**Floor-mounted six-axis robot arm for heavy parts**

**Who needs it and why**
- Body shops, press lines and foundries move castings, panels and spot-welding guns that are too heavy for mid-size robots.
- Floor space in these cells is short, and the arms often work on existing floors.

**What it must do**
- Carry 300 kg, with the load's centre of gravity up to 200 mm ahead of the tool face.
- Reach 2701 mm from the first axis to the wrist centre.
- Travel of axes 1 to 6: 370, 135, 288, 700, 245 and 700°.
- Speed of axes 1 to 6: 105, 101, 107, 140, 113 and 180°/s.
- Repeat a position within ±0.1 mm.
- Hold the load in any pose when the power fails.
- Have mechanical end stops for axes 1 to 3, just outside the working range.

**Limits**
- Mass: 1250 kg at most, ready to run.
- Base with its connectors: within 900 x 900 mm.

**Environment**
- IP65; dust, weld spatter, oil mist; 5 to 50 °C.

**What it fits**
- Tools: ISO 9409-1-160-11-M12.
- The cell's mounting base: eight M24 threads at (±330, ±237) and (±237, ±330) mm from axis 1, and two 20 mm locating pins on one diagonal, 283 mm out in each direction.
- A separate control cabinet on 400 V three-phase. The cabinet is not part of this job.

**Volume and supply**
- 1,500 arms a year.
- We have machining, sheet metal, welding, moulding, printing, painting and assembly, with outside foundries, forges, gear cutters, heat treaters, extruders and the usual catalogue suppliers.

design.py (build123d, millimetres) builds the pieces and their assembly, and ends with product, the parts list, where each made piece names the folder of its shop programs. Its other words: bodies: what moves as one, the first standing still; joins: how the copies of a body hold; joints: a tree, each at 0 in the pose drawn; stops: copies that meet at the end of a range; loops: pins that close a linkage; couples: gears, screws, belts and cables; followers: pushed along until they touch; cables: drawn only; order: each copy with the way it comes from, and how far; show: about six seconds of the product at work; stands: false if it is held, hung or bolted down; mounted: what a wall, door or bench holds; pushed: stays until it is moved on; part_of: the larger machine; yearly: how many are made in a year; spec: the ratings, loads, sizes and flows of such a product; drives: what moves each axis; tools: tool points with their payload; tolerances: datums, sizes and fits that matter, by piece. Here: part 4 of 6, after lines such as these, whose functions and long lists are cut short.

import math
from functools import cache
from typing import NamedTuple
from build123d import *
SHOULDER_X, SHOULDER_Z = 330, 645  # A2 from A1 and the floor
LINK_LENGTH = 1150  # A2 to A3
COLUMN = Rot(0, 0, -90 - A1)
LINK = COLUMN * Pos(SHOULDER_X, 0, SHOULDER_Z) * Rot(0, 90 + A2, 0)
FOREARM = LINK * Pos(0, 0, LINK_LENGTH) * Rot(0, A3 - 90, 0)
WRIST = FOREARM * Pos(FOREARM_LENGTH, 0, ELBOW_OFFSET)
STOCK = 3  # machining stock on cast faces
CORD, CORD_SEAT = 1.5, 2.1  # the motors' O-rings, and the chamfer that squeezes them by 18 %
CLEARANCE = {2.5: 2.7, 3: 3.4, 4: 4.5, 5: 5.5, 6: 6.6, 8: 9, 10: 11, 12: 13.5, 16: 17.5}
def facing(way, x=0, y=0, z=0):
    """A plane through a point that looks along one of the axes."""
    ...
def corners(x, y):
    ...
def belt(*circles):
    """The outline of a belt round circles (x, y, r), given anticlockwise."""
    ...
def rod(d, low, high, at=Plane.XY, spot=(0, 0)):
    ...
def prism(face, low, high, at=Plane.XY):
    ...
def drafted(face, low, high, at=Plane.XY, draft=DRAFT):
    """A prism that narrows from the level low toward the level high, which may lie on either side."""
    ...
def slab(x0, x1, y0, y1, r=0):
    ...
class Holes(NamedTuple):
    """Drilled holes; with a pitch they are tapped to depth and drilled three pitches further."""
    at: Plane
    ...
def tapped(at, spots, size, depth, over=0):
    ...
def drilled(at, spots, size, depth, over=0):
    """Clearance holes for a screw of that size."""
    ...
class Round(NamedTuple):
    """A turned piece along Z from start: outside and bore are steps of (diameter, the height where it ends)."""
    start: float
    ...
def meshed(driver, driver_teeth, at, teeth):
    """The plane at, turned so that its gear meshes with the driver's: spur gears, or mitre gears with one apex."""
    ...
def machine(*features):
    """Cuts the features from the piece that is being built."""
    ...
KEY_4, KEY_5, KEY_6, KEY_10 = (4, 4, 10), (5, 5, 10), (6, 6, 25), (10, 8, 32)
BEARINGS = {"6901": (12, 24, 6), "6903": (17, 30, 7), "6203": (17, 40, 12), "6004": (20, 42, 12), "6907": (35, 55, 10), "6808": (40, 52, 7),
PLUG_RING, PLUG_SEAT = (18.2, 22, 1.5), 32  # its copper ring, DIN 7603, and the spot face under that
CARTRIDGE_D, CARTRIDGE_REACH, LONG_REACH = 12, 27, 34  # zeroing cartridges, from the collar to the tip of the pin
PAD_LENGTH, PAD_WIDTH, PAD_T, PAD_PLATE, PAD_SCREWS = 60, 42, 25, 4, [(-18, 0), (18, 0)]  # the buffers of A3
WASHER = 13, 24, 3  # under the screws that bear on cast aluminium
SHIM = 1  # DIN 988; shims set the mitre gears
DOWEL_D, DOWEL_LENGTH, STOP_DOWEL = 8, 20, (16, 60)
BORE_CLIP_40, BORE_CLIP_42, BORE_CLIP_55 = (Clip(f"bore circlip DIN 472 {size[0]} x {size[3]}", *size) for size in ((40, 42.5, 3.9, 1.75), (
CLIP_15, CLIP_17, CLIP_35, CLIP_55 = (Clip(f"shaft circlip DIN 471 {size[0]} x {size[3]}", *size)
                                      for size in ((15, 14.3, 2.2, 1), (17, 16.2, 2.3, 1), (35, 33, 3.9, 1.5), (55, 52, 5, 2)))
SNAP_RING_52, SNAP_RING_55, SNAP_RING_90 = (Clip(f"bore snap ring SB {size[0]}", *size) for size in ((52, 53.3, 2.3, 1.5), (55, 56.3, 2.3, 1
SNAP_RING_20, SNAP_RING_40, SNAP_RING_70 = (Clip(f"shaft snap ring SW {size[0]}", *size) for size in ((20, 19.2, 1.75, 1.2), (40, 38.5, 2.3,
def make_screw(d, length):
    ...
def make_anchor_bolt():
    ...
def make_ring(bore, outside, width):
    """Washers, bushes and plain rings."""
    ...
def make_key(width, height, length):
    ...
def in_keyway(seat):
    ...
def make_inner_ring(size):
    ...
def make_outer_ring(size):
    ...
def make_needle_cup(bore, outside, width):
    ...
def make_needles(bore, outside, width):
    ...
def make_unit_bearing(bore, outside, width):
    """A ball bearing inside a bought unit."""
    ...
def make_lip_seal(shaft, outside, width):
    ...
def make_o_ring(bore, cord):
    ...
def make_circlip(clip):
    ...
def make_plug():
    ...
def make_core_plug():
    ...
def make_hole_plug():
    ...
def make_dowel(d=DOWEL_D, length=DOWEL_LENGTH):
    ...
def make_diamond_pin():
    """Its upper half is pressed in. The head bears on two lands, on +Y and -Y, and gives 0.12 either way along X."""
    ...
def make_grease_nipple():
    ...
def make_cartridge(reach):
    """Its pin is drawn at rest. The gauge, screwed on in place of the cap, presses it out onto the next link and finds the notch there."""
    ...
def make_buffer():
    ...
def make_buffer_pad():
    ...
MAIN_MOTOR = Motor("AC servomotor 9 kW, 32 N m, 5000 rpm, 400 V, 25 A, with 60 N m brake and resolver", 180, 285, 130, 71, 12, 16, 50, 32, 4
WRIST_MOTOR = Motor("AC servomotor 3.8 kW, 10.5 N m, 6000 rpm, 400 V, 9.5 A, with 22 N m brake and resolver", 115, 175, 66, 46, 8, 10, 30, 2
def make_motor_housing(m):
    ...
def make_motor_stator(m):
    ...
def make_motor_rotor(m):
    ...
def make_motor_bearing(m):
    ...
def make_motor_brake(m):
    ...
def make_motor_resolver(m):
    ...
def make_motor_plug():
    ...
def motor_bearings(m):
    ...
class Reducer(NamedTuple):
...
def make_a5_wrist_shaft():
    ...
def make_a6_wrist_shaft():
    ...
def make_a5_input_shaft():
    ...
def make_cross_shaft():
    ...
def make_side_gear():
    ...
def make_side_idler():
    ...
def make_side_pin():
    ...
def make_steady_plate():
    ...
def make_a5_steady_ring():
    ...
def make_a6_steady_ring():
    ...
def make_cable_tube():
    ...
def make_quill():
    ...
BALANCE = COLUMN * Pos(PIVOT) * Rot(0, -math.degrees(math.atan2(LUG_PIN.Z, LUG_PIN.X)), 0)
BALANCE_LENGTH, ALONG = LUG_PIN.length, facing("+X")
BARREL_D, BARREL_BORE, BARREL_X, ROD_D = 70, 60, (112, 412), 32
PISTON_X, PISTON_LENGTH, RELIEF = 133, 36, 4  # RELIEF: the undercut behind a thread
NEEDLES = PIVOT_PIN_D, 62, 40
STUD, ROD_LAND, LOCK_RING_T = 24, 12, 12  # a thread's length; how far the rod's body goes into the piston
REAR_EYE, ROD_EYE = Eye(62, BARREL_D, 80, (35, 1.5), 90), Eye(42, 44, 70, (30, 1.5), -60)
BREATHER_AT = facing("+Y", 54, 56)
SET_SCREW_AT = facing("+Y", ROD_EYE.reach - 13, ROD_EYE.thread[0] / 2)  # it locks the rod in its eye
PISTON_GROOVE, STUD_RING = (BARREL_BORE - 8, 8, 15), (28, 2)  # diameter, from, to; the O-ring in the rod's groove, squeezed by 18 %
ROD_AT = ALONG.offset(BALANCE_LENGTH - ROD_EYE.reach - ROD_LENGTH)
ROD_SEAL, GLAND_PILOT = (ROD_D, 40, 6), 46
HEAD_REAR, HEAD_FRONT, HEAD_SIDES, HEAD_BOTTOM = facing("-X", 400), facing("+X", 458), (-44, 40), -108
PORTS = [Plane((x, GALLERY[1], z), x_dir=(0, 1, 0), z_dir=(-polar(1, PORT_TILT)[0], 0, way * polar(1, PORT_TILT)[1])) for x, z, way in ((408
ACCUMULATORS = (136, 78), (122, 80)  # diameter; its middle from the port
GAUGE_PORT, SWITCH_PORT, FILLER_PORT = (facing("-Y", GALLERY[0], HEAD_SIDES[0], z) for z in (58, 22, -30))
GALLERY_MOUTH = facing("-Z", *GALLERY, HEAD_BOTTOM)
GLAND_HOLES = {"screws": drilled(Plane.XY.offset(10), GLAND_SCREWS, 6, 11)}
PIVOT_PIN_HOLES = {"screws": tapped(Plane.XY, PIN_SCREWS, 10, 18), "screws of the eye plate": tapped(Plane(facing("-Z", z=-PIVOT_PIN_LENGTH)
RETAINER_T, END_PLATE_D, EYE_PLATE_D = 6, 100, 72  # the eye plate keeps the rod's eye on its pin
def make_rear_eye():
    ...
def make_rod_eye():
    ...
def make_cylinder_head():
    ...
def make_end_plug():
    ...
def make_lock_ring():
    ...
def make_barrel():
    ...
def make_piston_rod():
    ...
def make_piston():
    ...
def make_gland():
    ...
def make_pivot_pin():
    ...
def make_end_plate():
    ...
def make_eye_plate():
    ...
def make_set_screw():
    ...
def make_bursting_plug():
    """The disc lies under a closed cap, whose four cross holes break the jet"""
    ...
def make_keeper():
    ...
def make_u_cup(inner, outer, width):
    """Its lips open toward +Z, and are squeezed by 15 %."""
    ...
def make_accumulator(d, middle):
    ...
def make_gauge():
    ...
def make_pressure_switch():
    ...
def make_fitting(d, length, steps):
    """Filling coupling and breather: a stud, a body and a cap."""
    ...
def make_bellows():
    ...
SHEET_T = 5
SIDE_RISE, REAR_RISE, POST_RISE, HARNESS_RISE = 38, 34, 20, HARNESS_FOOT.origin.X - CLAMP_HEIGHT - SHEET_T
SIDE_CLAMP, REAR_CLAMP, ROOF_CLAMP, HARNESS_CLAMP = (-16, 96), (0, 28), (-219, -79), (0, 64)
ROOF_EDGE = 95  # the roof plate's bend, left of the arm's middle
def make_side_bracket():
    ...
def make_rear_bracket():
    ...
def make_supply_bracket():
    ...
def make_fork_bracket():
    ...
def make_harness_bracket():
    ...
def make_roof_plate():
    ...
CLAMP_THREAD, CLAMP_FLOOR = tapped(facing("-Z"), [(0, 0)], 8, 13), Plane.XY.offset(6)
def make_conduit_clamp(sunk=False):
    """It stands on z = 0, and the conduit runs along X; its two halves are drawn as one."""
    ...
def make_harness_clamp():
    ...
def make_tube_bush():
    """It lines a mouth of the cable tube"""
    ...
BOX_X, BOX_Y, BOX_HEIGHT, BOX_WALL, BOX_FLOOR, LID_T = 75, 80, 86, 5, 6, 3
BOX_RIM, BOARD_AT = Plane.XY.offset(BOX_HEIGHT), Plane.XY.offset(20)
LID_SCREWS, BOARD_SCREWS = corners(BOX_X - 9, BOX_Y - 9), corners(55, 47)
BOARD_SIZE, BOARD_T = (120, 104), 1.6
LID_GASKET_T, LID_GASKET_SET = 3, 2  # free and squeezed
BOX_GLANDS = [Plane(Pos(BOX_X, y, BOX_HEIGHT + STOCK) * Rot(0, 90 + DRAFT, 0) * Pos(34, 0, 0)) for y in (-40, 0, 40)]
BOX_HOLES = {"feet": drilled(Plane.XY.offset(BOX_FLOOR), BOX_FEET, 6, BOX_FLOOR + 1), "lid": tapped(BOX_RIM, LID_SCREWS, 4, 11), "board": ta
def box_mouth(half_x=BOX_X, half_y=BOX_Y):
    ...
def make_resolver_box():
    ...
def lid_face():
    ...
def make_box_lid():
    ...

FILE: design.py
def make_lid_gasket():
    with BuildPart() as gasket:
        extrude(lid_face(), LID_GASKET_T)
        extrude(box_mouth(), LID_GASKET_T, mode=Mode.SUBTRACT)
    return gasket.part


def make_resolver_board():
    with BuildPart() as board:
        with BuildSketch():
            Rectangle(*BOARD_SIZE)
            with Locations(*BOARD_SCREWS):
                Circle(1.6, mode=Mode.SUBTRACT)
        extrude(amount=BOARD_T)
    return board.part


@cache
def make_cable_gland(d=25, bore=17):
    with BuildPart() as gland:
        revolve(Round(-8, [(d, 0), (d + 7, 6), (d, 10), (d + 5, d + 1)], [(bore, d + 1)], 1).section(), Axis.Z)
    return gland.part


class Socket(NamedTuple):
    """A flanged connector on the base: where it sits, the half sizes of its flange and screw pattern, its screws, and its cut-out."""
    x: float
    flange: tuple
    screws: tuple
    screw: float
    opening: Face

    @property
    def taps(self):
        return tapped(Plane.XY.offset(SHEET_T), [(self.x + u, v) for u, v in corners(*self.screws)], self.screw, SHEET_T + 2)


# A bulkhead housing of size 24 B (cut-out 35 x 112, M4 on 32 x 130), and an M23 receptacle (hole 20, M2.5 on 19.8 square)
MOTOR_SOCKET = Socket(MOTOR_SOCKET_X, (21.5, 70), (16, 65), 4, slab(-17.5, 17.5, -56, 56, 3))
DATA_SOCKET = Socket(28, (13, 13), (9.9, 9.9), 2.5, Face(Wire.make_circle(10)))
SOCKET_FLANGE, SOCKET_BACK = 4, 14
CONNECTOR_PLATE = slab(-71, 71, -86, 86, 8)
SOCKET_HOLES = {"motor socket": MOTOR_SOCKET.taps, "data socket": DATA_SOCKET.taps}
# The backs of the sockets lie in a sealed box, and each lead leaves it through a gland; the base's hollow stays open and drains
HOOD_X, HOOD_Y, HOOD_HEIGHT = 48, 75, 64
HOOD_RIM, HOOD_SCREWS = Plane.XY.offset(HOOD_HEIGHT), corners(HOOD_X - 9, HOOD_Y - 9)
HOOD_GLANDS, BUNDLE_GLAND = [(-21, -44), (-21, -6), (21, -6), (21, -44), (-8, 40)], (40, 28)  # in the order of the leads; the last one's thread and bore
HOOD_HOLES = {"plate": tapped(HOOD_RIM, HOOD_SCREWS, 4, 12),
              **{name: Holes(Plane.XY.offset(BOX_FLOOR), spots, d, BOX_FLOOR + 4, 1.5) for name, spots, d in (("glands", HOOD_GLANDS[:-1], 25), ("gland of the bundle", HOOD_GLANDS[-1:], BUNDLE_GLAND[0]))}}


def connector_plate_face():
    with BuildSketch() as sketch:
        add(CONNECTOR_PLATE)
        add([Pos(socket.x, 0) * socket.opening for socket in (MOTOR_SOCKET, DATA_SOCKET)], mode=Mode.SUBTRACT)
        with Locations(*BASE_HOLES["connector plate"].spots):
            Circle(CLEARANCE[6] / 2, mode=Mode.SUBTRACT)
    return sketch.sketch.face()


PLATE_BOX_HOLES = drilled(Plane.XY.offset(SHEET_T), HOOD_SCREWS, 4, SHEET_T + 1)


def make_connector_plate():
    with BuildPart() as plate:
        extrude(connector_plate_face(), SHEET_T)
        machine(*SOCKET_HOLES.values(), PLATE_BOX_HOLES)
    return plate.part


def hood_body():
    top = HOOD_HEIGHT + STOCK
    with BuildPart() as box:
        add(drafted(slab(-HOOD_X, HOOD_X, -HOOD_Y, HOOD_Y, 8), top, -STOCK))
        add(drafted(box_mouth(HOOD_X, HOOD_Y), top, BOX_FLOOR), mode=Mode.SUBTRACT)
    return box.part


def make_connector_box():
    with BuildPart() as box:
        add(hood_body())
        split(bisect_by=Plane.XY)
        split(bisect_by=HOOD_RIM, keep=Keep.BOTTOM)
        machine(*HOOD_HOLES.values())
    return box.part


def make_connector_gasket():
    with BuildPart() as gasket:
        with BuildSketch():
            RectangleRounded(2 * HOOD_X, 2 * HOOD_Y, 8)
            add(box_mouth(HOOD_X, HOOD_Y), mode=Mode.SUBTRACT)
            with Locations(*HOOD_SCREWS):
                Circle(CLEARANCE[4] / 2, mode=Mode.SUBTRACT)
        extrude(amount=LID_GASKET_T)
    return gasket.part


def socket_flange(socket):
    """The flange of a socket with its flat seal, which is drawn as part of it"""
    (w, h), top = socket.flange, Plane.XY.offset(SOCKET_FLANGE)
    with BuildPart() as flange:
        extrude(slab(-w, w, -h, h, 3), SOCKET_FLANGE)
        machine(drilled(top, corners(*socket.screws), socket.screw, SOCKET_FLANGE))
    return flange.part


def make_motor_socket():
    with BuildPart() as socket:
        add([socket_flange(MOTOR_SOCKET), prism(slab(-17, 17, -55.5, 55.5, 3), -SOCKET_BACK, 0), prism(slab(-20, 20, -58, 58, 4), SOCKET_FLANGE, 28)])
        add(prism(slab(-17, 17, -55, 55, 2), 10, 28), mode=Mode.SUBTRACT)
        add([prism(slab(-14, 14, y - 7, y + 7, 1), 10, 24) for y in range(-40, 41, 16)])  # its six modules
    return socket.part


def make_data_socket():
    with BuildPart() as socket:
        add(socket_flange(DATA_SOCKET))
        revolve(Round(-SOCKET_BACK, [(19.6, SOCKET_FLANGE), (21, 12), (23, 24)]).section(), Axis.Z)
        add(rod(19, 10, 24), mode=Mode.SUBTRACT)
    return socket.part


@cache
def make_ring_terminal():
    with BuildPart() as terminal:
        extrude(belt((0, 0, 6), (12, 0, 3)), 1)
        add(rod(6, 10, 22, facing("+X", z=3)))
        machine(drilled(Plane.XY.offset(1), [(0, 0)], 6, 1))
    return terminal.part


# ---- Where everything sits --------------------------------------------------------------------
def within(frame, plane, turn=0):
    """A plane of a link's frame as it lies in the product."""
    return Plane(frame * plane.location * Rot(0, 0, turn))


def spot_on(plane, spot, lift=0):
    return Plane(plane.location * Pos(*spot, lift))


def at(plane, lift=0):
    return plane.location * Pos(0, 0, lift)


class Gearing(NamedTuple):
    """A reducer in its joint; sense is 1 if the joint turns the case forward about the reducer's own Z."""
    gear: Reducer
    carrier: Plane
    case: Plane
    carrier_on: str
    case_on: str
    sense: int

    def bearings(self):
        return [at(self.carrier) * place for place in self.gear.bearing_places()]

    def discs(self):
        return [at(self.carrier) * place for place in self.gear.disc_places()]

    def cranks(self):
        return [at(self.carrier) * Pos(spot) for spot in self.gear.cranks]

    def seal(self):
        return at(self.case, CASE_START + 1)

    def case_screws(self, level, way):
        return [at(self.case) * Pos(*spot, level) * Rot(0, 0 if way > 0 else 180, 0) for spot in self.gear.case_spots]


GEARING = {
    "A1": Gearing(A1_GEAR, A1_AT, within(COLUMN, A1_AT), "base", "column", -1),
    "A2": Gearing(A2_GEAR, within(COLUMN, A2_AT), within(LINK * Pos(-SHOULDER_X, 0, -SHOULDER_Z), A2_AT), "column", "link arm", -1),
    "A3": Gearing(A3_GEAR, within(FOREARM, A3_AT), within(LINK * Pos(0, 0, LINK_LENGTH), A3_AT), "forearm", "link arm", 1),
    "A4": Gearing(A4_GEAR, within(WRIST, A4_AT), within(WRIST, A4_AT), "neck", "forearm", -1),
    "A5": Gearing(A5_GEAR, within(WRIST, A5_AT), within(WRIST, A5_AT), "neck", "hand", 1),
    "A6": Gearing(A6_GEAR, within(WRIST, A6_AT), within(WRIST, A6_AT), "flange", "hand", -1)}
G1, G2, G3, G4, G5, G6 = GEARING.values()

# Each shaft is turned so that its teeth mesh with those of its neighbour.
CASE, RAIL_AT = within(FOREARM, FOREARM_REAR), STOP_SEAT.offset(STOP_FLOOR_T)
A5_INPUT_AT = within(WRIST, facing("+Y"))
A5_SHAFT_AT = meshed(A5_INPUT_AT, A5_MITRE.count, within(WRIST, facing("-X")), A5_MITRE.count)
A6_INPUT_AT = within(WRIST, facing("+X", CROSS_SHAFTS[1][0]))
SECOND_CROSS = meshed(A6_INPUT_AT, A6_MITRE.count, within(WRIST, facing("-Y", CROSS_SHAFTS[1][0])), A6_MITRE.count)
SIDE_IDLER_AT = meshed(SECOND_CROSS, SIDE_TEETH.count, within(WRIST, facing("-Y", SIDE_STEP)), SIDE_TEETH.count)
FIRST_CROSS = meshed(SIDE_IDLER_AT, SIDE_TEETH.count, within(WRIST, facing("-Y")), SIDE_TEETH.count)
A6_SHAFT_AT = meshed(FIRST_CROSS, A6_MITRE.count, within(WRIST, facing("-X")), A6_MITRE.count)
CROSSES, QUILLS = (FIRST_CROSS, SECOND_CROSS), [within(WRIST, facing("-Y", x)) for x, _ in CROSS_SHAFTS]
A5_TUBE_AT, A6_DRIVE_AT = A5_SHAFT_AT.offset(-WRIST_LEVEL), A6_SHAFT_AT.offset(-WRIST_LEVEL)
IDLER_AT = meshed(CASE, A4_WHEEL_TEETH.count, spot_on(CASE, IDLER_SPOT), IDLER_TEETH.count)
MAIN_MOTORS = [within(COLUMN, A1_MOTOR_AT), within(COLUMN, A2_MOTOR_AT), within(FOREARM, A3_MOTOR_AT)]
WRIST_MOTORS = [Plane(at(spot_on(CASE, spot, MOTOR_LEVEL)) * Rot(0, 0, 90)) for spot in MOTOR_SPOTS]
MAIN_ROTORS = [meshed(A1_AT, CENTRE_TEETH.count, MAIN_MOTORS[0], A1_PINION_TEETH.count),
               *[Plane(motor.origin, drive.carrier.x_dir, motor.z_dir) for motor, drive in zip(MAIN_MOTORS[1:], (G2, G3))]]
WRIST_ROTORS = [meshed(driven, wheel.count, motor, teeth.count) for driven, wheel, motor, teeth in
                zip((IDLER_AT, A5_TUBE_AT, A6_DRIVE_AT), (IDLER_TEETH, A5_WHEEL_TEETH, A6_WHEEL_TEETH), WRIST_MOTORS, (A4_PINION_TEETH, A5_PINION_TEETH, A6_PINION_TEETH))]
MAIN_PLUGS = [at(motor) * plug * Rot(turn, 0, 0) for motor, turn in zip(MAIN_MOTORS, (0, 0, 180)) for plug in MAIN_MOTOR.plugs()]
WRIST_PLUGS = [at(motor) * plug * Rot(turn, 0, 0) for motor, turn in zip(WRIST_MOTORS, (0, 180, 180)) for plug in WRIST_MOTOR.plugs()]

HOUSING, FLANGE, MOTOR_PLATE = within(WRIST, HOUSING_AT), within(WRIST, FLANGE_AT), CASE.offset(CASE_DEPTH)
A5_COVER, SIDE_COVER = G5.case.offset(A5_GEAR.flange[1]), within(WRIST, SIDE_FACE.offset(SIDE_GASKET_SET))
BARREL_AT, ROD_PLACE, GLAND_AT = within(BALANCE, ALONG), within(BALANCE, ROD_AT), within(BALANCE, HEAD_FRONT)
PISTON_AT = ROD_PLACE.offset(ROD_LAND - PISTON_LENGTH)
REAR_EYE_AT = within(BALANCE, facing("-Y"))
ROD_EYE_AT = within(BALANCE, facing("-Y", BALANCE_LENGTH), 180)
PINS = [within(COLUMN, EAR_FACE.offset(EYE_WIDTH + 1), 90), within(LINK, KEEPER_AT)]
BOX, CONNECTORS, HOOD = within(COLUMN, BOX_AT), TOWER_FACE.offset(SHEET_T), TOWER_FACE.offset(-LID_GASKET_SET - HOOD_HEIGHT)
HOOD_GLANDS_AT = [Plane(at(HOOD) * Pos(spot) * Rot(180, 0, 0)) for spot in HOOD_GLANDS]
HARNESS_BRACKET_AT = spot_on(within(COLUMN, HARNESS_FOOT), (0, HARNESS_RISE))
TUBE_MOUTHS = [-A1_AT.offset(-TUBE_FLANGE[1]), A1_AT.offset(TUBE_END)]
SIDE_BRACKET_AT = spot_on(within(COLUMN, SIDE_PAD), (0, SIDE_RISE))
REAR_BRACKET_AT = spot_on(within(COLUMN, REAR_PAD, 180), (0, REAR_RISE))
SUPPLY_BRACKET_AT = spot_on(within(COLUMN, SUPPLY_FOOT, 180), (0, POST_RISE))
FORK_BRACKET_AT = spot_on(within(COLUMN, FORK_FOOT), (0, POST_RISE))
ROOF_PLATE_AT = spot_on(within(FOREARM, ROOF), (0, ROOF_EDGE))
CLAMPS = [at(SIDE_BRACKET_AT) * facing("-Y", SIDE_CLAMP[0], 0, SIDE_CLAMP[1]).location, at(REAR_BRACKET_AT) * facing("+Y", REAR_CLAMP[0], SHEET_T, REAR_CLAMP[1]).location * Rot(0, 0, 90),
          at(ROOF_PLATE_AT) * Pos(*ROOF_CLAMP, SHEET_T) * Rot(0, 0, 90), at(HARNESS_BRACKET_AT) * facing("+Y", HARNESS_CLAMP[0], SHEET_T, HARNESS_CLAMP[1]).location * Rot(0, 0, 90)]
OIL_PLUGS = [*[within(COLUMN, p) for p in COLUMN_PLUGS], *[within(LINK, p) for p in LINK_PLUGS], within(at(HOUSING), HOUSING_PLUG), *[within(WRIST, p) for p in (NECK_PLUG, *SWING_PLUGS)],
             within(at(A5_COVER), A5_COVER_PLUG)]
DRAIN_PLUGS = [BASE_DRAIN, *[within(at(MOTOR_PLATE), p) for p in PLATE_PLUGS]]
CARTRIDGES = [within(at(RAIL_AT), A1_CARTRIDGE), within(COLUMN, A2_CARTRIDGE), within(WRIST, A4_CARTRIDGE), within(WRIST, A5_CARTRIDGE)]
BUFFERS, BUFFER_PADS = [within(COLUMN, p) for p in A2_BUFFERS], [within(LINK, p) for p in A3_BUFFERS]
NIPPLES = [within(at(REAR_EYE_AT), REAR_EYE.nipple_at), within(at(ROD_EYE_AT), ROD_EYE.nipple_at)]
DOG_AT, EYE_PLATE_AT = spot_on(RAIL_AT, (0, DOG_Y)), within(at(PINS[1]), PIVOT_PIN_HOLES["screws of the eye plate"].at)
DOG_BUFFERS = [spot_on(DOG_AT, (way * (WAY_HALF[0] - DOG_BUFFER_LENGTH / 2), 0)) for way in (-1, 1)]
EARTHS = {"base": BASE_EARTH, "column": within(COLUMN, COLUMN_EARTH), "link arm": within(LINK, LINK_EARTH), "forearm": within(FOREARM, EARTH_PAD, -90)}
LINK_CLAMP, FIXED_CLAMP = within(LINK, CONDUIT_SEAT), within(at(CASE), CASE_CLAMP)

# Ball bearings: place; the body and piece that hold the inner ring; those that hold the outer ring.
SEATS = {
    "6814": [*[(at(A1_AT, low), "base", "Cable tube-1", "centre gear", "A1 centre gear-1") for low in CENTRE_BEARINGS],
             (at(CASE, CASE_WALL - 10), "A4 shaft", "A4 wheel-1", "forearm", "Gear case-1")],
    "6811": [(at(CASE, STEADY_BEARING), "A4 shaft", "A4 drive tube-1", "forearm", "Steady plate-1")],
    "6810": [(at(G4.case, SUN_SHOULDER), "A4 shaft", "A4 sun gear-1", "forearm", "Wrist housing-1")],
    "6808": [(at(CASE, TUBE_BEARING), "A5 shaft", "A5 drive tube-1", "A4 shaft", "A4 wheel-1")],
    "6901": [(at(MOTOR_PLATE), "A6 shaft", "A6 drive shaft-1", "forearm", "Motor plate-1")],
    "6004": [(at(IDLER_AT, A4_LEVEL + 1), "forearm", "Idler pin-1", "idler", "Idler-1")],
    "6907": [*[(at(A5_SHAFT_AT, low), "A5 shaft", "A5 wrist shaft-1", "neck", "Neck-1") for low in NECK_BEARINGS],
             *[(at(A5_INPUT_AT, low), "A5 input", "A5 input shaft-1", "neck", "A5 reducer carrier-1") for low in A5_INPUT_BEARINGS]],
    "6203": [(at(quill, QUILL_BEARING), f"cross shaft {k}", f"Cross shaft-{k}", "hand", f"Quill-{k}") for k, quill in enumerate(QUILLS, 1)],
    "6903": [(at(SIDE_IDLER_AT, low), "hand", "Side pin-1", "side idler", "Side idler-1") for low in SIDE_BEARINGS]}
# Needle bearings: the sizes, and for each its place, body and holder.
NEEDLE_SEATS = {
    "Pivot": (NEEDLES, [(at(eye, -NEEDLES[2] / 2), body, piece) for eye, body, piece in ((REAR_EYE_AT, "cylinder", "Rear eye-1"), (ROD_EYE_AT, "rod", "Rod eye-1"))]),
    "Fork": (FORK_NEEDLES, [(at(QUILLS[0], -NECK_SIDE.origin.Y - FORK_SEAT), "neck", "Neck-1")]),
    "Shaft": (SMALL_NEEDLES, [(at(A5_SHAFT_AT, low), "A5 shaft", "A5 wrist shaft-1") for low in CORE_BEARINGS]),
    "Quill": (CROSS_NEEDLES, [(at(quill, QUILL_START), "hand", f"Quill-{k}") for k, quill in enumerate(QUILLS, 1)])}
# Retaining rings and washers: the kind or sizes, and for each its place and body.
CLIPS = {
    "Circlip": (BORE_CLIP_55, [(at(G5.carrier, A5_CLIP_LEVEL), "neck")]),
    "A5 input snap ring": (SNAP_RING_55, [(at(G5.carrier, A5_RING_LEVEL), "neck")]),
    "A5 tube snap ring": (SNAP_RING_40, [(at(CASE, TUBE_CLIP), "A5 shaft")]),
    "Idler circlip": (BORE_CLIP_42, [(at(IDLER_AT, IDLER_CLIP), "idler")]),
    "Idler pin snap ring": (SNAP_RING_20, [(at(IDLER_AT, IDLER_CLIP), "forearm")]),
    "Centre gear snap ring": (SNAP_RING_90, [(at(A1_AT, CENTRE_CLIP), "centre gear")]),
    "Cable tube snap ring": (SNAP_RING_70, [(at(A1_AT, CENTRE_CLIP), "base")]),
    "Drive tube snap ring": (SNAP_RING_52, [(at(CASE, TUBE_CLIP), "A4 shaft")]),
    "Steady circlip": (CLIP_55, [(at(CASE, STEADY_BEARING - CLIP_55.t), "A4 shaft")]),
    "A5 circlip": (CLIP_35, [(at(A5_SHAFT_AT, -A4_AT.origin.X), "A5 shaft"), (at(A5_INPUT_AT, A5_INPUT_CLIP), "A5 input")]),
    "A6 circlip": (CLIP_15, [(at(A6_SHAFT_AT, CORE_CLIP), "A6 shaft")]),
    "Quill circlip": (BORE_CLIP_40, [(at(quill, QUILL_CLIP), "hand") for quill in QUILLS]),
    "Side pin circlip": (CLIP_17, [(at(SIDE_IDLER_AT, SIDE_IDLER_TEETH.high), "hand")])}
WASHERS = {
    "A5 shim": ((35.1, 45, SHIM), [(at(A5_SHAFT_AT, A5_MITRE.back), "A5 shaft"), (at(A5_INPUT_AT, A5_MITRE.back), "A5 input")]),
    "A5 spacer": (A5_SPACER, [(at(A5_INPUT_AT, A5_MITRE.back + SHIM), "A5 input")]),
    "A6 shim": ((12.1, 18, SHIM), [(at(shaft, A6_MITRE.back), body) for shaft, body in zip((*CROSSES, A6_INPUT_AT), ("cross shaft 1", "cross shaft 2", "A6 input"))]),
    "Thrust cage": (THRUST_CAGE, [(at(A6_SHAFT_AT, A6_MITRE.back), "A6 shaft")]),
    "Thrust race": (THRUST_RACE, [(at(A6_SHAFT_AT, CORE_FRONT - THRUST_RACE[2]), "A5 shaft")]),
    "Thrust washer": (REAR_WASHER, [(at(A6_SHAFT_AT, CORE_CLIP - REAR_WASHER[2]), "A6 shaft")]),
    "Idler spacer": (IDLER_SPACER, [(at(SIDE_IDLER_AT, SIDE_BEARINGS[0] + SIDE_WIDTH), "hand")])}

# Keys: the shaft's place, its keyway, and the body.
KEYS = {
    KEY_10: [(rotor, shaft.keys[0], f"A{k} rotor") for k, (rotor, shaft) in enumerate(zip(MAIN_ROTORS, (A1_PINION, A2_PINION, A3_PINION)), 1)],
    KEY_6: [(rotor, A4_PINION.keys[0], f"A{k} rotor") for k, rotor in enumerate(WRIST_ROTORS, 4)],
    KEY_5: [(A5_TUBE_AT, A5_TUBE.keys[0], "A5 shaft"), (A6_DRIVE_AT, A6_SHAFT.keys[0], "A6 shaft"), (A5_SHAFT_AT, A5_WRIST_SHAFT.keys[0], "A5 shaft"),
            (A5_INPUT_AT, A5_INPUT.keys[0], "A5 input"), *[(cross, CROSS_SHAFT.keys[1], f"cross shaft {k}") for k, cross in enumerate(CROSSES, 1)]],
    KEY_4: [*[(cross, CROSS_SHAFT.keys[0], f"cross shaft {k}") for k, cross in enumerate(CROSSES, 1)], (A6_SHAFT_AT, A6_WRIST_SHAFT.keys[0], "A6 shaft"), (G6.carrier, INPUT_KEYWAY, "A6 input")]}
KEY_NAMES = {key: f"Key {key[0]}x{key[2]}" for key in KEYS}


def over(frame, holes, lift=0):
    return [frame * place for place in holes.places(lift)]


def pin_pair(frame, holes, sunk):
    """The places of a dowel and of its diamond pin, which gives along the line between them."""
    (x0, y0), (x1, y1) = holes.spots
    dowel, pin = over(frame, holes, -sunk)
    return dowel, pin * Pos(0, 0, DOWEL_LENGTH) * Rot(0, 0, math.degrees(math.atan2(y1 - y0, x1 - x0))) * Rot(180, 0, 0)


# Dowels and diamond pins: place, body, and the piece that holds it.
PIN_PAIRS = {"Forearm-1": pin_pair(FOREARM, FOREARM_HOLES["dowels"], DOWEL_LENGTH / 2), "Gear case-1": pin_pair(at(CASE), CASE_REAR_CUTS["plate dowels"], DOWEL_LENGTH / 2 + 1)}
DOWELS = [(dowel, "forearm", piece) for piece, (dowel, _) in PIN_PAIRS.items()]
DIAMOND_PINS = [*[(at(drive.carrier) * Pos(x, y, -DOWEL_LENGTH / 2) * Rot(0, 0, math.degrees(math.atan2(y, x))), drive.carrier_on, f"{axis} reducer carrier-1")
                  for axis, drive in GEARING.items() for x, y in drive.gear.dowels], *[(pin, "forearm", piece) for piece, (_, pin) in PIN_PAIRS.items()]]


def motor_screws(m, motor):
    return [at(motor) * Pos(*spot, m.flange) for spot in m.bolts]


# Screws: thread, length, body, places. All are set with a sealing thread locker; those of the reducers are of grade 12.9.
# By friction alone the weaker circle of each joint carries 27, 28, 17, 7.9, 6.7 and 3.9 kN m, A1 to A6: more than its drive's peak or its brake gives.
SCREWS = {
    "A1 carrier screw": (16, 120, "base", BASE_HOLES["A1 carrier"].places(A1_GEAR.length)),
    "A1 case screw": (12, 55, "column", G1.case_screws(A1_NOTCH_TOP, -1)),
    "Stop screw": (12, 55, "base", over(at(RAIL_AT), RAIL_HOLES["screws"])),
    "Stop floor screw": (12, 35, "base", over(at(RAIL_AT), RAIL_HOLES["floor"], STOP_FLOOR_T)),
    "Buffer screw": (6, 16, "link arm", [place for k in (1, 2) for place in over(LINK, LINK_HOLES[f"buffer {k}"], PAD_PLATE)]),
    "Harness bracket screw": (6, 16, "column", over(COLUMN, COLUMN_HOLES["harness bracket"], SHEET_T)),
    "A2 carrier screw": (16, 50, "column", over(COLUMN, COLUMN_HOLES["A2 carrier"])),
    "A2 case screw": (12, 50, "link arm", G2.case_screws(A2_GEAR.flange[0], -1)),
    "A3 case screw": (10, 45, "link arm", G3.case_screws(A3_GEAR.flange[0], -1)),
    "A3 carrier screw": (12, 50, "forearm", over(FOREARM, FOREARM_HOLES["A3 carrier"], WASHER[2])),
    **{f"A{k} motor screw": (12, 35, body, motor_screws(MAIN_MOTOR, motor)) for k, (motor, body) in enumerate(zip(MAIN_MOTORS, ("column", "column", "forearm")), 1)},
    "Wrist motor screw": (8, 20, "forearm", [place for motor in WRIST_MOTORS for place in motor_screws(WRIST_MOTOR, motor)]),
    "Long case screw": (8, 80, "forearm", over(at(CASE), CASE_REAR_CUTS["long screws"], 6)),
    "Short case screw": (8, 20, "forearm", over(at(CASE), CASE_REAR_CUTS["short screws"], 6)),
    "Wrist screw": (10, 180, "forearm", G4.case_screws(A4_GEAR.flange[0], -1)),
    "A4 carrier screw": (8, 40, "neck", [place * Rot(0, 180, 0) for place in over(WRIST, NECK_REAR_CUTS["carrier screws"], A4_AT.origin.X - NECK_FLANGE[1])]),
    "A5 carrier screw": (12, 25, "neck", [place * Rot(0, 180, 0) for place in over(WRIST, NECK_LEFT_CUTS["carrier screws"], DISC_Y - A5_AT.origin.Y)]),
    "A5 case screw": (10, 45, "hand", over(at(A5_COVER), A5_COVER_HOLES["screws"])),
    "Quill screw": (5, 25, "hand", over(WRIST, SWING_RIGHT_CUTS["quills"], QUILL_END - QUILL_SEAT)),
    "Side cover screw": (5, 12, "hand", over(at(SIDE_COVER), SIDE_COVER_HOLES["screws"])),
    "A6 case screw": (6, 45, "hand", G6.case_screws(A6_GEAR.flange[0], -1)),
    "Flange screw": (8, 40, "flange", over(at(FLANGE), FLANGE_HOLES["carrier screws"])),
    "Gland screw": (6, 20, "cylinder", over(at(GLAND_AT), GLAND_HOLES["screws"])),
    "End plate screw": (10, 20, "column", over(at(PINS[0]), PIVOT_PIN_HOLES["screws"], RETAINER_T)),
    "Keeper screw": (10, 20, "link arm", [at(PINS[1]) * Pos(*spot, RETAINER_T) for spot in PIN_SCREWS + KEEPER_SCREWS]),
    "Eye plate screw": (10, 20, "link arm", over(at(PINS[1]), PIVOT_PIN_HOLES["screws of the eye plate"], RETAINER_T)),
    "Conduit bracket screw": (6, 16, "column", [place for k in (1, 2) for place in over(COLUMN, COLUMN_HOLES[f"bracket {k}"], SHEET_T)]),
    "Post screw": (6, 16, "column", [place for k in (3, 4) for place in over(COLUMN, COLUMN_HOLES[f"bracket {k}"], SHEET_T)]),
    "Roof screw": (8, 16, "forearm", over(FOREARM, FOREARM_HOLES["roof plate"], SHEET_T)),
    "Link clamp screw": (8, 20, "link arm", [at(LINK_CLAMP) * CLAMP_FLOOR.location]),
    "Case clamp screw": (8, 20, "forearm", [at(FIXED_CLAMP) * CLAMP_FLOOR.location]),
    "Box screw": (6, 16, "column", over(at(BOX), BOX_HOLES["feet"])),
    "Board screw": (3, 8, "column", over(at(BOX), BOX_HOLES["board"], BOARD_T)),
    "Lid screw": (4, 12, "column", over(at(BOX), BOX_HOLES["lid"], LID_GASKET_SET + LID_T)),
    "Connector plate screw": (6, 16, "base", BASE_HOLES["connector plate"].places(SHEET_T)),
    "Connector box screw": (4, 16, "base", over(at(TOWER_FACE), PLATE_BOX_HOLES)),
    "Socket screw": (MOTOR_SOCKET.screw, 8, "base", over(at(TOWER_FACE), MOTOR_SOCKET.taps, SOCKET_FLANGE)),
    "Data socket screw": (DATA_SOCKET.screw, 8, "base", over(at(TOWER_FACE), DATA_SOCKET.taps, SOCKET_FLANGE))}
CLAMP_SCREWS = [clamp * Pos(0, 0, -SHEET_T) * Rot(180, 0, 0) for clamp in CLAMPS]


def screws(name):
    size, length, _, places = SCREWS[name]
    return [place * make_screw(size, length) for place in places]


def copies(table, name, make):
    """The copies of one row of NEEDLE_SEATS, CLIPS or WASHERS."""
    kind, seats = table[name]
    return [place * (make(kind) if table is CLIPS else make(*kind)) for place, *_ in seats]


if __name__ == "__main__":
    quill, cross_shaft, side_gear, pivot_pin = make_quill(), make_cross_shaft(), make_side_gear(), make_pivot_pin()
    assembly = Compound(children=[
        Location() * make_base(),  # Base-1
        COLUMN * make_column(),  # Column-1
        LINK * make_link(),  # Link arm-1
        FOREARM * make_forearm(),  # Forearm-1
        at(HOUSING) * make_wrist_housing(),  # Wrist housing-1
        WRIST * make_neck(),  # Neck-1
        WRIST * make_swing_housing(),  # Swing housing-1
        at(A5_COVER) * make_a5_cover(),  # A5 cover-1
        WRIST * at(SIDE_FACE) * make_side_gasket(),  # Side gasket-1
        at(SIDE_COVER) * make_side_cover(),  # Side cover-1
        at(FLANGE) * make_tool_flange(),  # Tool flange-1
        at(CASE) * make_gear_case(),  # Gear case-1
        at(MOTOR_PLATE) * make_motor_plate(),  # Motor plate-1
        at(A1_AT) * make_cable_tube(),  # Cable tube-1
        at(STOP_SEAT) * make_stop_floor(),  # Stop floor-1
        at(RAIL_AT) * make_stop_rail(),  # Stop rail-1
        at(DOG_AT) * make_stop_dog(),  # Stop dog-1
        at(MAIN_ROTORS[0]) * make_a1_pinion(),  # A1 pinion-1
        at(MAIN_ROTORS[1]) * make_a2_pinion(),  # A2 pinion-1
        at(MAIN_ROTORS[2]) * make_a3_pinion(),  # A3 pinion-1
        at(WRIST_ROTORS[0]) * make_a4_pinion(),  # A4 pinion-1
        at(WRIST_ROTORS[1]) * make_a5_pinion(),  # A5 pinion-1
        at(WRIST_ROTORS[2]) * make_a6_pinion(),  # A6 pinion-1
        at(CASE) * make_a4_wheel(),  # A4 wheel-1
        at(A5_TUBE_AT) * make_a5_wheel(),  # A5 wheel-1
        at(A6_DRIVE_AT) * make_a6_wheel(),  # A6 wheel-1
        at(IDLER_AT) * make_idler(),  # Idler-1
        at(IDLER_AT) * make_idler_pin(),  # Idler pin-1
        at(CASE) * make_a4_drive_tube(),  # A4 drive tube-1
        at(A5_TUBE_AT) * make_a5_drive_tube(),  # A5 drive tube-1
        at(A6_DRIVE_AT) * make_a6_drive_shaft(),  # A6 drive shaft-1
        at(CASE, STEADY_BEARING) * make_steady_plate(),  # Steady plate-1
        at(A5_TUBE_AT, A5_MOUTH) * make_a5_steady_ring(),  # A5 steady ring-1
        at(A6_DRIVE_AT, A6_MOUTH) * make_a6_steady_ring(),  # A6 steady ring-1
        at(A5_SHAFT_AT) * make_a5_wrist_shaft(),  # A5 wrist shaft-1
        at(A6_SHAFT_AT) * make_a6_wrist_shaft(),  # A6 wrist shaft-1
        at(A5_INPUT_AT) * make_a5_input_shaft(),  # A5 input shaft-1
        at(SIDE_IDLER_AT) * make_side_idler(),  # Side idler-1
        at(SIDE_IDLER_AT) * make_side_pin(),  # Side pin-1
        *[at(place) * quill for place in QUILLS],  # Quill
        *[at(place) * cross_shaft for place in CROSSES],  # Cross shaft
        *[at(place) * side_gear for place in CROSSES],  # Side gear
        at(REAR_EYE_AT) * make_rear_eye(),  # Rear eye-1
        at(BARREL_AT) * make_end_plug(),  # End plug-1
        at(BARREL_AT, REAR_EYE.reach) * make_lock_ring(),  # Lock ring-1
        at(BARREL_AT) * make_barrel(),  # Barrel-1
        BALANCE * make_cylinder_head(),  # Cylinder head-1
        at(GLAND_AT) * make_gland(),  # Gland-1
        at(PISTON_AT) * make_piston(),  # Piston-1
        at(ROD_PLACE) * make_piston_rod(),  # Piston rod-1
        at(ROD_EYE_AT) * make_rod_eye(),  # Rod eye-1
        at(PINS[0]) * make_end_plate(),  # End plate-1
        at(PINS[1]) * make_keeper(),  # Keeper-1
        at(EYE_PLATE_AT) * make_eye_plate(),  # Eye plate-1
        *[at(place) * pivot_pin for place in PINS],  # Pivot pin
        at(SIDE_BRACKET_AT) * make_side_bracket(),  # Side bracket-1
        at(REAR_BRACKET_AT) * make_rear_bracket(),  # Rear bracket-1
        at(SUPPLY_BRACKET_AT) * make_supply_bracket(),  # Supply bracket-1
        at(FORK_BRACKET_AT) * make_fork_bracket(),  # Fork bracket-1
        at(ROOF_PLATE_AT) * make_roof_plate(),  # Roof plate-1
        at(BOX) * make_resolver_box(),  # Resolver box-1
        at(BOX, BOX_HEIGHT) * make_lid_gasket(),  # Lid gasket-1
        at(BOX, BOX_HEIGHT + LID_GASKET_SET) * make_box_lid(),  # Box lid-1
        at(BOX) * BOARD_AT.location * make_resolver_board(),  # Resolver board-1
        at(TOWER_FACE) * make_connector_plate(),  # Connector plate-1
        at(HOOD) * make_connector_box(),  # Connector box-1
        at(HOOD, HOOD_HEIGHT) * make_connector_gasket(),  # Connector gasket-1
        at(HARNESS_BRACKET_AT) * make_harness_bracket(),  # Harness bracket-1
        at(G1.case) * make_reducer_case(A1_GEAR),  # A1 reducer case-1
        at(G1.carrier) * make_reducer_carrier(A1_GEAR),  # A1 reducer carrier-1
        G1.seal() * make_reducer_seal(A1_GEAR),  # A1 reducer seal-1
        *[place * make_reducer_bearing(A1_GEAR) for place in G1.bearings()],  # A1 reducer bearing
        *[place * make_reducer_disc(A1_GEAR) for place in G1.discs()],  # A1 reducer disc
        *[place * make_reducer_crank(A1_GEAR) for place in G1.cranks()],  # A1 reducer crank
        at(G2.case) * make_reducer_case(A2_GEAR),  # A2 reducer case-1
        at(G2.carrier) * make_reducer_carrier(A2_GEAR),  # A2 reducer carrier-1
        G2.seal() * make_reducer_seal(A2_GEAR),  # A2 reducer seal-1
        *[place * make_reducer_bearing(A2_GEAR) for place in G2.bearings()],  # A2 reducer bearing
        *[place * make_reducer_disc(A2_GEAR) for place in G2.discs()],  # A2 reducer disc
        *[place * make_reducer_crank(A2_GEAR) for place in G2.cranks()],  # A2 reducer crank
        at(G3.case) * make_reducer_case(A3_GEAR),  # A3 reducer case-1
        at(G3.carrier) * make_reducer_carrier(A3_GEAR),  # A3 reducer carrier-1
        G3.seal() * make_reducer_seal(A3_GEAR),  # A3 reducer seal-1
        *[place * make_reducer_bearing(A3_GEAR) for place in G3.bearings()],  # A3 reducer bearing
        *[place * make_reducer_disc(A3_GEAR) for place in G3.discs()],  # A3 reducer disc
        *[place * make_reducer_crank(A3_GEAR) for place in G3.cranks()],  # A3 reducer crank
        at(G4.case) * make_reducer_case(A4_GEAR),  # A4 reducer case-1
        at(G4.carrier) * make_reducer_carrier(A4_GEAR),  # A4 reducer carrier-1
        G4.seal() * make_reducer_seal(A4_GEAR),  # A4 reducer seal-1
        *[place * make_reducer_bearing(A4_GEAR) for place in G4.bearings()],  # A4 reducer bearing
        *[place * make_reducer_disc(A4_GEAR) for place in G4.discs()],  # A4 reducer disc
        *[place * make_reducer_crank(A4_GEAR) for place in G4.cranks()],  # A4 reducer crank
        at(G5.case) * make_reducer_case(A5_GEAR),  # A5 reducer case-1
        at(G5.carrier) * make_reducer_carrier(A5_GEAR),  # A5 reducer carrier-1
        G5.seal() * make_reducer_seal(A5_GEAR),  # A5 reducer seal-1
        *[place * make_reducer_bearing(A5_GEAR) for place in G5.bearings()],  # A5 reducer bearing
        *[place * make_reducer_disc(A5_GEAR) for place in G5.discs()],  # A5 reducer disc
        *[place * make_reducer_crank(A5_GEAR) for place in G5.cranks()],  # A5 reducer crank
        at(G6.case) * make_reducer_case(A6_GEAR),  # A6 reducer case-1
        at(G6.carrier) * make_reducer_carrier(A6_GEAR),  # A6 reducer carrier-1
        G6.seal() * make_reducer_seal(A6_GEAR),  # A6 reducer seal-1
        *[place * make_reducer_bearing(A6_GEAR) for place in G6.bearings()],  # A6 reducer bearing
        *[place * make_reducer_disc(A6_GEAR) for place in G6.discs()],  # A6 reducer disc
        *[place * make_reducer_crank(A6_GEAR) for place in G6.cranks()],  # A6 reducer crank
        at(G1.carrier) * make_centre_gear(),  # A1 centre gear-1
        at(G4.carrier) * make_sun(),  # A4 sun gear-1
        at(G6.carrier) * make_input_gear(),  # A6 input gear-1
        *[at(G6.carrier, low) * make_unit_bearing(*INPUT_BEARING) for low in (0, A6_GEAR.length - INPUT_BEARING[2])],  # A6 input bearing
        *[at(place) * make_mitre(A5_MITRE) for place in (A5_SHAFT_AT, A5_INPUT_AT)],  # A5 mitre gear
        *[at(place) * make_mitre(A6_MITRE) for place in (A6_SHAFT_AT, FIRST_CROSS)],  # Inner mitre gear
        *[at(place) * make_mitre(A6_MITRE) for place in (SECOND_CROSS, A6_INPUT_AT)],  # Outer mitre gear
        *[at(place) * make_motor_housing(MAIN_MOTOR) for place in MAIN_MOTORS],  # Main motor housing
        *[at(place) * make_motor_stator(MAIN_MOTOR) for place in MAIN_MOTORS],  # Main motor stator
        *[at(place) * make_motor_brake(MAIN_MOTOR) for place in MAIN_MOTORS],  # Main motor brake
        *[at(place) * make_motor_resolver(MAIN_MOTOR) for place in MAIN_MOTORS],  # Main motor resolver
        *[at(place) * make_motor_rotor(MAIN_MOTOR) for place in MAIN_ROTORS],  # Main motor rotor
        *[at(motor) * place * make_motor_bearing(MAIN_MOTOR) for motor in MAIN_MOTORS for place in motor_bearings(MAIN_MOTOR)],  # Main motor bearing
        *[place * make_motor_plug() for place in MAIN_PLUGS],  # Main motor plug
        *[at(place) * make_motor_housing(WRIST_MOTOR) for place in WRIST_MOTORS],  # Wrist motor housing
        *[at(place) * make_motor_stator(WRIST_MOTOR) for place in WRIST_MOTORS],  # Wrist motor stator
        *[at(place) * make_motor_brake(WRIST_MOTOR) for place in WRIST_MOTORS],  # Wrist motor brake
        *[at(place) * make_motor_resolver(WRIST_MOTOR) for place in WRIST_MOTORS],  # Wrist motor resolver
        *[at(place) * make_motor_rotor(WRIST_MOTOR) for place in WRIST_ROTORS],  # Wrist motor rotor
        *[at(motor) * place * make_motor_bearing(WRIST_MOTOR) for motor in WRIST_MOTORS for place in motor_bearings(WRIST_MOTOR)],  # Wrist motor bearing
        *[place * make_motor_plug() for place in WRIST_PLUGS],  # Wrist motor plug
        *[place * make_inner_ring("6814") for place, *_ in SEATS["6814"]],  # Inner ring 6814
        *[place * make_outer_ring("6814") for place, *_ in SEATS["6814"]],  # Outer ring 6814
        *[place * make_inner_ring("6811") for place, *_ in SEATS["6811"]],  # Inner ring 6811
        *[place * make_outer_ring("6811") for place, *_ in SEATS["6811"]],  # Outer ring 6811
        *[place * make_inner_ring("6810") for place, *_ in SEATS["6810"]],  # Inner ring 6810
        *[place * make_outer_ring("6810") for place, *_ in SEATS["6810"]],  # Outer ring 6810
        *[place * make_inner_ring("6808") for place, *_ in SEATS["6808"]],  # Inner ring 6808
        *[place * make_outer_ring("6808") for place, *_ in SEATS["6808"]],  # Outer ring 6808
        *[place * make_inner_ring("6901") for place, *_ in SEATS["6901"]],  # Inner ring 6901
        *[place * make_outer_ring("6901") for place, *_ in SEATS["6901"]],  # Outer ring 6901
        *[place * make_inner_ring("6004") for place, *_ in SEATS["6004"]],  # Inner ring 6004
        *[place * make_outer_ring("6004") for place, *_ in SEATS["6004"]],  # Outer ring 6004
        *[place * make_inner_ring("6907") for place, *_ in SEATS["6907"]],  # Inner ring 6907
        *[place * make_outer_ring("6907") for place, *_ in SEATS["6907"]],  # Outer ring 6907
        *[place * make_inner_ring("6203") for place, *_ in SEATS["6203"]],  # Inner ring 6203
        *[place * make_outer_ring("6203") for place, *_ in SEATS["6203"]],  # Outer ring 6203
        *[place * make_inner_ring("6903") for place, *_ in SEATS["6903"]],  # Inner ring 6903
        *[place * make_outer_ring("6903") for place, *_ in SEATS["6903"]],  # Outer ring 6903

        *copies(NEEDLE_SEATS, "Pivot", make_needle_cup),  # Pivot bearing cup
        *copies(NEEDLE_SEATS, "Pivot", make_needles),  # Pivot bearing needles
        *copies(NEEDLE_SEATS, "Fork", make_needle_cup),  # Fork bearing cup
        *copies(NEEDLE_SEATS, "Fork", make_needles),  # Fork bearing needles
        *copies(NEEDLE_SEATS, "Shaft", make_needle_cup),  # Shaft bearing cup
        *copies(NEEDLE_SEATS, "Shaft", make_needles),  # Shaft bearing needles
        *copies(NEEDLE_SEATS, "Quill", make_needle_cup),  # Quill bearing cup
        *copies(NEEDLE_SEATS, "Quill", make_needles),  # Quill bearing needles
        *copies(CLIPS, "Circlip", make_circlip),  # Circlip
        *copies(CLIPS, "A5 input snap ring", make_circlip),  # A5 input snap ring
        *copies(CLIPS, "A5 tube snap ring", make_circlip),  # A5 tube snap ring
        *copies(CLIPS, "Idler circlip", make_circlip),  # Idler circlip
        *copies(CLIPS, "Idler pin snap ring", make_circlip),  # Idler pin snap ring
        *copies(CLIPS, "Centre gear snap ring", make_circlip),  # Centre gear snap ring
        *copies(CLIPS, "Cable tube snap ring", make_circlip),  # Cable tube snap ring
        *copies(CLIPS, "Drive tube snap ring", make_circlip),  # Drive tube snap ring
        *copies(CLIPS, "Steady circlip", make_circlip),  # Steady circlip
        *copies(CLIPS, "A5 circlip", make_circlip),  # A5 circlip
        *copies(CLIPS, "A6 circlip", make_circlip),  # A6 circlip
        *copies(CLIPS, "Quill circlip", make_circlip),  # Quill circlip
        *copies(CLIPS, "Side pin circlip", make_circlip),  # Side pin circlip
        *copies(WASHERS, "A5 shim", make_ring),  # A5 shim
        *copies(WASHERS, "A5 spacer", make_ring),  # A5 spacer
        *copies(WASHERS, "A6 shim", make_ring),  # A6 shim
        *copies(WASHERS, "Thrust cage", make_ring),  # Thrust cage
        *copies(WASHERS, "Thrust race", make_ring),  # Thrust race
        *copies(WASHERS, "Thrust washer", make_ring),  # Thrust washer
        *copies(WASHERS, "Idler spacer", make_ring),  # Idler spacer
        *[at(shaft) * in_keyway(seat) * make_key(*KEY_10) for shaft, seat, _ in KEYS[KEY_10]],  # Key 10x32
        *[at(shaft) * in_keyway(seat) * make_key(*KEY_6) for shaft, seat, _ in KEYS[KEY_6]],  # Key 6x25
        *[at(shaft) * in_keyway(seat) * make_key(*KEY_5) for shaft, seat, _ in KEYS[KEY_5]],  # Key 5x10
        *[at(shaft) * in_keyway(seat) * make_key(*KEY_4) for shaft, seat, _ in KEYS[KEY_4]],  # Key 4x10
        COLUMN * at(TUBE_SEAT) * Rot(180, 0, 0) * make_lip_seal(*TUBE_SEAL),  # Cable tube seal-1
        at(A1_AT, -TUBE_FLANGE[1] / 2) * make_o_ring(TUBE_RING[0] + 0.4, TUBE_RING[1]),  # Cable tube O-ring-1
        at(CASE, -8.5) * make_lip_seal(*A4_SEAL),  # Drive tube seal-1
        at(CASE, A5_SEAL_LEVEL) * make_lip_seal(*A5_SEAL),  # A5 tube seal-1
        at(CASE, A6_SEAL_LEVEL) * make_lip_seal(*A6_SEAL),  # A6 shaft seal-1
        at(HOUSING, HOUSING_WEB[0] + 1) * make_lip_seal(50, 65, 7),  # Wrist seal-1
        at(QUILLS[0], -NECK_SIDE.origin.Y) * Rot(180, 0, 0) * make_lip_seal(*FORK_SEAL),  # Fork seal-1
        at(G4.carrier, SUN_END) * Rot(180, 0, 0) * make_lip_seal(*SUN_SEAL),  # Sun seal-1
        at(A5_SHAFT_AT, -A5_END) * Rot(180, 0, 0) * make_lip_seal(*CORE_SEAL),  # Core seal-1
        *[at(place, -0.4 * CORD) * make_o_ring(MAIN_MOTOR.pilot, CORD) for place in MAIN_MOTORS],  # Main motor O-ring
        *[at(place, -0.4 * CORD) * make_o_ring(WRIST_MOTOR.pilot, CORD) for place in WRIST_MOTORS],  # Wrist motor O-ring
        at(ROD_PLACE, ROD_LAND / 2) * make_o_ring(STUD_RING[0] + 0.4, STUD_RING[1]),  # Stud O-ring-1
        at(GLAND_AT, -12.2) * Rot(180, 0, 0) * make_u_cup(*ROD_SEAL),  # Rod seal-1
        at(PISTON_AT, PISTON_GROOVE[1] + 0.5) * make_u_cup(PISTON_GROOVE[0], BARREL_BORE, 6),  # Piston seal-1
        at(GLAND_AT, 1) * make_bellows(),  # Bellows-1
        BALANCE * at(PORTS[0]) * make_accumulator(*ACCUMULATORS[0]),  # Upper accumulator-1
        BALANCE * at(PORTS[1]) * make_accumulator(*ACCUMULATORS[1]),  # Lower accumulator-1
        BALANCE * at(GAUGE_PORT) * Rot(0, 0, 51) * make_gauge(),  # Pressure gauge-1
        BALANCE * at(SWITCH_PORT) * Rot(0, 0, 180) * make_pressure_switch(),  # Pressure switch-1
        BALANCE * at(FILLER_PORT) * make_fitting(12, 9, [(17, 28), (23, 46)]),  # Filling coupling-1
        at(REAR_EYE_AT) * at(BREATHER_AT) * make_fitting(10, 9, [(14, 14), (19, 30)]),  # Breather-1
        BALANCE * at(GALLERY_MOUTH) * make_bursting_plug(),  # Gallery plug-1
        *[at(place, PLUG_RING[2]) * make_plug() for place in OIL_PLUGS],  # Oil plug
        *[at(place, PLUG_RING[2]) * make_plug() for place in DRAIN_PLUGS],  # Drain plug
        *[at(place) * make_ring(*PLUG_RING) for place in OIL_PLUGS + DRAIN_PLUGS],  # Plug seal
        *[at(place) * make_grease_nipple() for place in NIPPLES],  # Grease nipple
        at(ROD_EYE_AT) * at(SET_SCREW_AT, 6) * make_set_screw(),  # Set screw-1
        *[at(place) * make_cartridge(CARTRIDGE_REACH) for place in CARTRIDGES],  # Zeroing cartridge
        LINK * at(EAR_AT) * make_cartridge(LONG_REACH),  # Long cartridge-1
        *[at(place) * make_buffer_pad() for place in BUFFER_PADS],  # Buffer pad
        *[at(place) * make_buffer() for place in BUFFERS],  # Stop buffer
        *[at(place) * make_dog_buffer() for place in DOG_BUFFERS],  # Dog buffer
        *[at(STOP_SEAT) * Pos(*spot, -STOP_DOWEL[0]) * make_dowel(*STOP_DOWEL) for spot in STOP_DOWELS],  # Stop dowel
        WRIST * at(CAP_AT) * make_core_plug(),  # Neck cap-1
        *[FOREARM * place * make_hole_plug() for place in SCREW_WAYS.places(A3_MOTOR_AT.origin.Y - SCREW_WAYS.at.origin.Y - 7)],  # Hole plug
        *[place * make_dowel() for place, *_ in DOWELS],  # Dowel
        *[place * make_diamond_pin() for place, *_ in DIAMOND_PINS],  # Diamond pin
        *[place * make_ring(*WASHER) for place in over(FOREARM, FOREARM_HOLES["A3 carrier"])],  # Support washer
        *[at(place) * make_conduit_clamp(True) for place in (LINK_CLAMP, FIXED_CLAMP)],  # Link clamp
        *[place * make_conduit_clamp() for place in CLAMPS[:2]],  # Conduit clamp
        CLAMPS[2] * make_conduit_clamp(),  # Cable guide-1
        CLAMPS[3] * make_harness_clamp(),  # Harness clamp-1
        *[at(place) * make_tube_bush() for place in TUBE_MOUTHS],  # Tube bush
        *[place * make_screw(8, 16) for place in CLAMP_SCREWS],  # Clamp screw
        *[at(place) * make_cable_gland() for place in [within(at(BOX), p) for p in BOX_GLANDS] + HOOD_GLANDS_AT[:-1]],  # Cable gland
        at(HOOD_GLANDS_AT[-1]) * make_cable_gland(*BUNDLE_GLAND),  # Bundle gland-1
        at(CONNECTORS) * Pos(MOTOR_SOCKET.x, 0) * make_motor_socket(),  # Motor socket-1
        at(CONNECTORS) * Pos(DATA_SOCKET.x, 0) * make_data_socket(),  # Data socket-1
        *[at(place) * make_ring_terminal() for place in EARTHS.values()],  # Earth terminal
        *[Pos(x, y, FOOT_T) * make_ring(25, 44, 4) for x, y in ANCHORS],  # Anchor washer
        *[Pos(x, y, FOOT_T + 4) * make_anchor_bolt() for x, y in ANCHORS],  # Anchor bolt
        *screws("A1 carrier screw"),  # A1 carrier screw
        *screws("A1 case screw"),  # A1 case screw
        *screws("Stop screw"),  # Stop screw
        *screws("Stop floor screw"),  # Stop floor screw
        *screws("Buffer screw"),  # Buffer screw
        *screws("Harness bracket screw"),  # Harness bracket screw
        *screws("A2 carrier screw"),  # A2 carrier screw
        *screws("A2 case screw"),  # A2 case screw
        *screws("A3 case screw"),  # A3 case screw
        *screws("A3 carrier screw"),  # A3 carrier screw
        *screws("Wrist motor screw"),  # Wrist motor screw
        *screws("Long case screw"),  # Long case screw
        *screws("Short case screw"),  # Short case screw
        *screws("Wrist screw"),  # Wrist screw
        *screws("A4 carrier screw"),  # A4 carrier screw
        *screws("A5 carrier screw"),  # A5 carrier screw
        *screws("A5 case screw"),  # A5 case screw
        *screws("Quill screw"),  # Quill screw
        *screws("Side cover screw"),  # Side cover screw
        *screws("A6 case screw"),  # A6 case screw
        *screws("Flange screw"),  # Flange screw
        *screws("Gland screw"),  # Gland screw
        *screws("End plate screw"),  # End plate screw
        *screws("Keeper screw"),  # Keeper screw
        *screws("Eye plate screw"),  # Eye plate screw
        *screws("Conduit bracket screw"),  # Conduit bracket screw
        *screws("Post screw"),  # Post screw
        *screws("Roof screw"),  # Roof screw
        *screws("Link clamp screw"),  # Link clamp screw
        *screws("Case clamp screw"),  # Case clamp screw
        *[at(place, 1) * make_screw(6, 10) for place in EARTHS.values()],  # Earth screw
        *screws("Box screw"),  # Box screw
        *screws("Board screw"),  # Board screw
        *screws("Lid screw"),  # Lid screw
        *screws("Connector plate screw"),  # Connector plate screw
        *screws("Socket screw"),  # Socket screw
        *screws("Data socket screw"),  # Data socket screw
        *screws("Connector box screw"),  # Connector box screw
        *screws("A1 motor screw"),  # A1 motor screw
        *screws("A2 motor screw"),  # A2 motor screw
        *screws("A3 motor screw"),  # A3 motor screw
    ])

# ---- The product ------------------------------------------------------------------------------
WHITE, BLACK, IRON, CAST_ALU, GEAR_STEEL = "#ecebe6 paint", "#17181a paint", "ductile iron", "aluminium A356", "case-hardening steel 16MnCr5"


# A1, A2 and A3 each have an oil chamber, and so has the gear case behind the elbow; the wrist is one more, joined through its open bearings. A third of each is left to air.
# The faces of reducers, quills, A5 cover, gear case and tool flange are sealed with liquid sealant, which is not drawn
GREASED = "6808", "6811"


def each(name, count):
    return [f"{name}-{k}" for k in range(1, count + 1)]


def made(material, finish, *names):
    return {name: {"folder": name.lower().replace(" ", "_"), "material": material, "finish": finish} for name in names}


def bought(name, material="steel", finish="steel", **more):
    return {"bought": name, "material": material, "finish": finish, **more}


def motor_pieces(kind, m):
    parts = {"housing": ("aluminium", "#1f2023 paint"), "stator": ("electrical steel", "copper"), "rotor": ("steel", "steel"), "bearing": ("steel", "steel"),
             "brake": ("steel", "blackened steel"), "resolver": ("steel", "copper"), "plug": ("zinc", "#2b2b2d paint")}
    return {f"{kind} motor {part}": bought(m.name, *look) for part, look in parts.items()}


def motor_parts(k):
    """What stands still in the motor of axis k."""
    kind, n = ("Main", k) if k < 4 else ("Wrist", k - 3)
    return [f"{kind} motor {part}-{n}" for part in ("housing", "stator", "brake", "resolver")] + [f"{kind} motor {part}-{2 * n - j}" for part in ("bearing", "plug") for j in (1, 0)]


def rotor(k):
    return f"Main motor rotor-{k}" if k < 4 else f"Wrist motor rotor-{k - 3}"


def reducer_parts(axis):
    return [name for part, count in (("case", 1), ("carrier", 1), ("seal", 1), ("bearing", 2), ("disc", 2), ("crank", 3)) for name in each(f"{axis} reducer {part}", count)]


def rings(size, k=1):
    return [f"Inner ring {size}-{k}", f"Outer ring {size}-{k}"]


def needle_bearing(kind, k):
    return [f"{kind} bearing cup-{k}", f"{kind} bearing needles-{k}"]


def screwed(name):
    return each(name, len(SCREWS[name][3]))


pieces = {
    **made(IRON, BLACK, "Base", "Rear eye", "Rod eye"),
    **made(IRON, WHITE, "Column", "Link arm", "Wrist housing", "Neck", "Swing housing", "A5 cover"),
    **made(CAST_ALU, WHITE, "Forearm", "Side cover"),
    **made(CAST_ALU, BLACK, "Gear case", "Resolver box", "Connector box"),
    **made("aluminium 6061-T6", BLACK, "Motor plate"),
    **made("aluminium 6061-T6", "aluminium", "Steady plate"),
    **made("aluminium 5052-H32", BLACK, "Box lid"),
    **made("alloy steel 42CrMo4", "blackened steel", "Tool flange", "Stop dog"),
    **made(GEAR_STEEL, "steel", *[f"A{k} pinion" for k in range(1, 7)], "A4 wheel", "A5 wheel", "A6 wheel", "Idler", "A5 input shaft", "Cross shaft", "Side gear", "Side idler", "Pivot pin", "Quill"),
    **made("alloy steel 42CrMo4", "steel", "A4 drive tube", "A5 drive tube", "A6 drive shaft", "A5 wrist shaft"),
    **made("bearing steel 100Cr6", "steel", "A6 wrist shaft"),
    **made("steel C45", "steel", "Idler pin", "Side pin", "Cable tube"),
    **made("alloy steel 42CrMo4", "chrome", "Piston rod"),
    **made("structural steel S355", BLACK, "Barrel", "Cylinder head", "End plug", "Lock ring", "Stop rail", "Stop floor"),
    **made("phosphor bronze", "bronze", "Gland", "Piston", "A5 steady ring", "A6 steady ring"),
    **made("rubber NBR", "black rubber", "Side gasket"),
    **made("foam", "black rubber", "Lid gasket", "Connector gasket"),  # closed-cell EPDM
    **made("mild steel S235", BLACK, "End plate", "Eye plate", "Keeper", "Harness bracket", "Side bracket", "Rear bracket", "Supply bracket", "Fork bracket", "Roof plate", "Connector plate"),
    **made("FR4", "green plastic", "Resolver board"),
    **motor_pieces("Main", MAIN_MOTOR), **motor_pieces("Wrist", WRIST_MOTOR),
    "A1 centre gear": bought(A1_GEAR.name), "A4 sun gear": bought(A4_GEAR.name), "A6 input gear": bought(A6_GEAR.name), "A6 input bearing": bought(A6_GEAR.name),
    "A5 mitre gear": bought(A5_MITRE.name), "Inner mitre gear": bought(A6_MITRE.name), "Outer mitre gear": bought(A6_MITRE.name),
    **{f"{side} ring {size}": bought(f"ball bearing {size}{'-2RS' * (size in GREASED)}, {bore} x {outside} x {width}") for size, (bore, outside, width) in BEARINGS.items() for side in ("Inner", "Outer")},
    **{f"Pivot bearing {part}": bought("needle roller bearing RNA6908-2RS, 48 x 62 x 40") for part in ("cup", "needles")},
    **{f"Fork bearing {part}": bought("heavy drawn cup needle bearing HMK5015, 50 x 62 x 15") for part in ("cup", "needles")},
    **{f"Shaft bearing {part}": bought("drawn cup needle bearing HK1512") for part in ("cup", "needles")},
    **{f"Quill bearing {part}": bought("drawn cup needle bearing HK2016") for part in ("cup", "needles")},
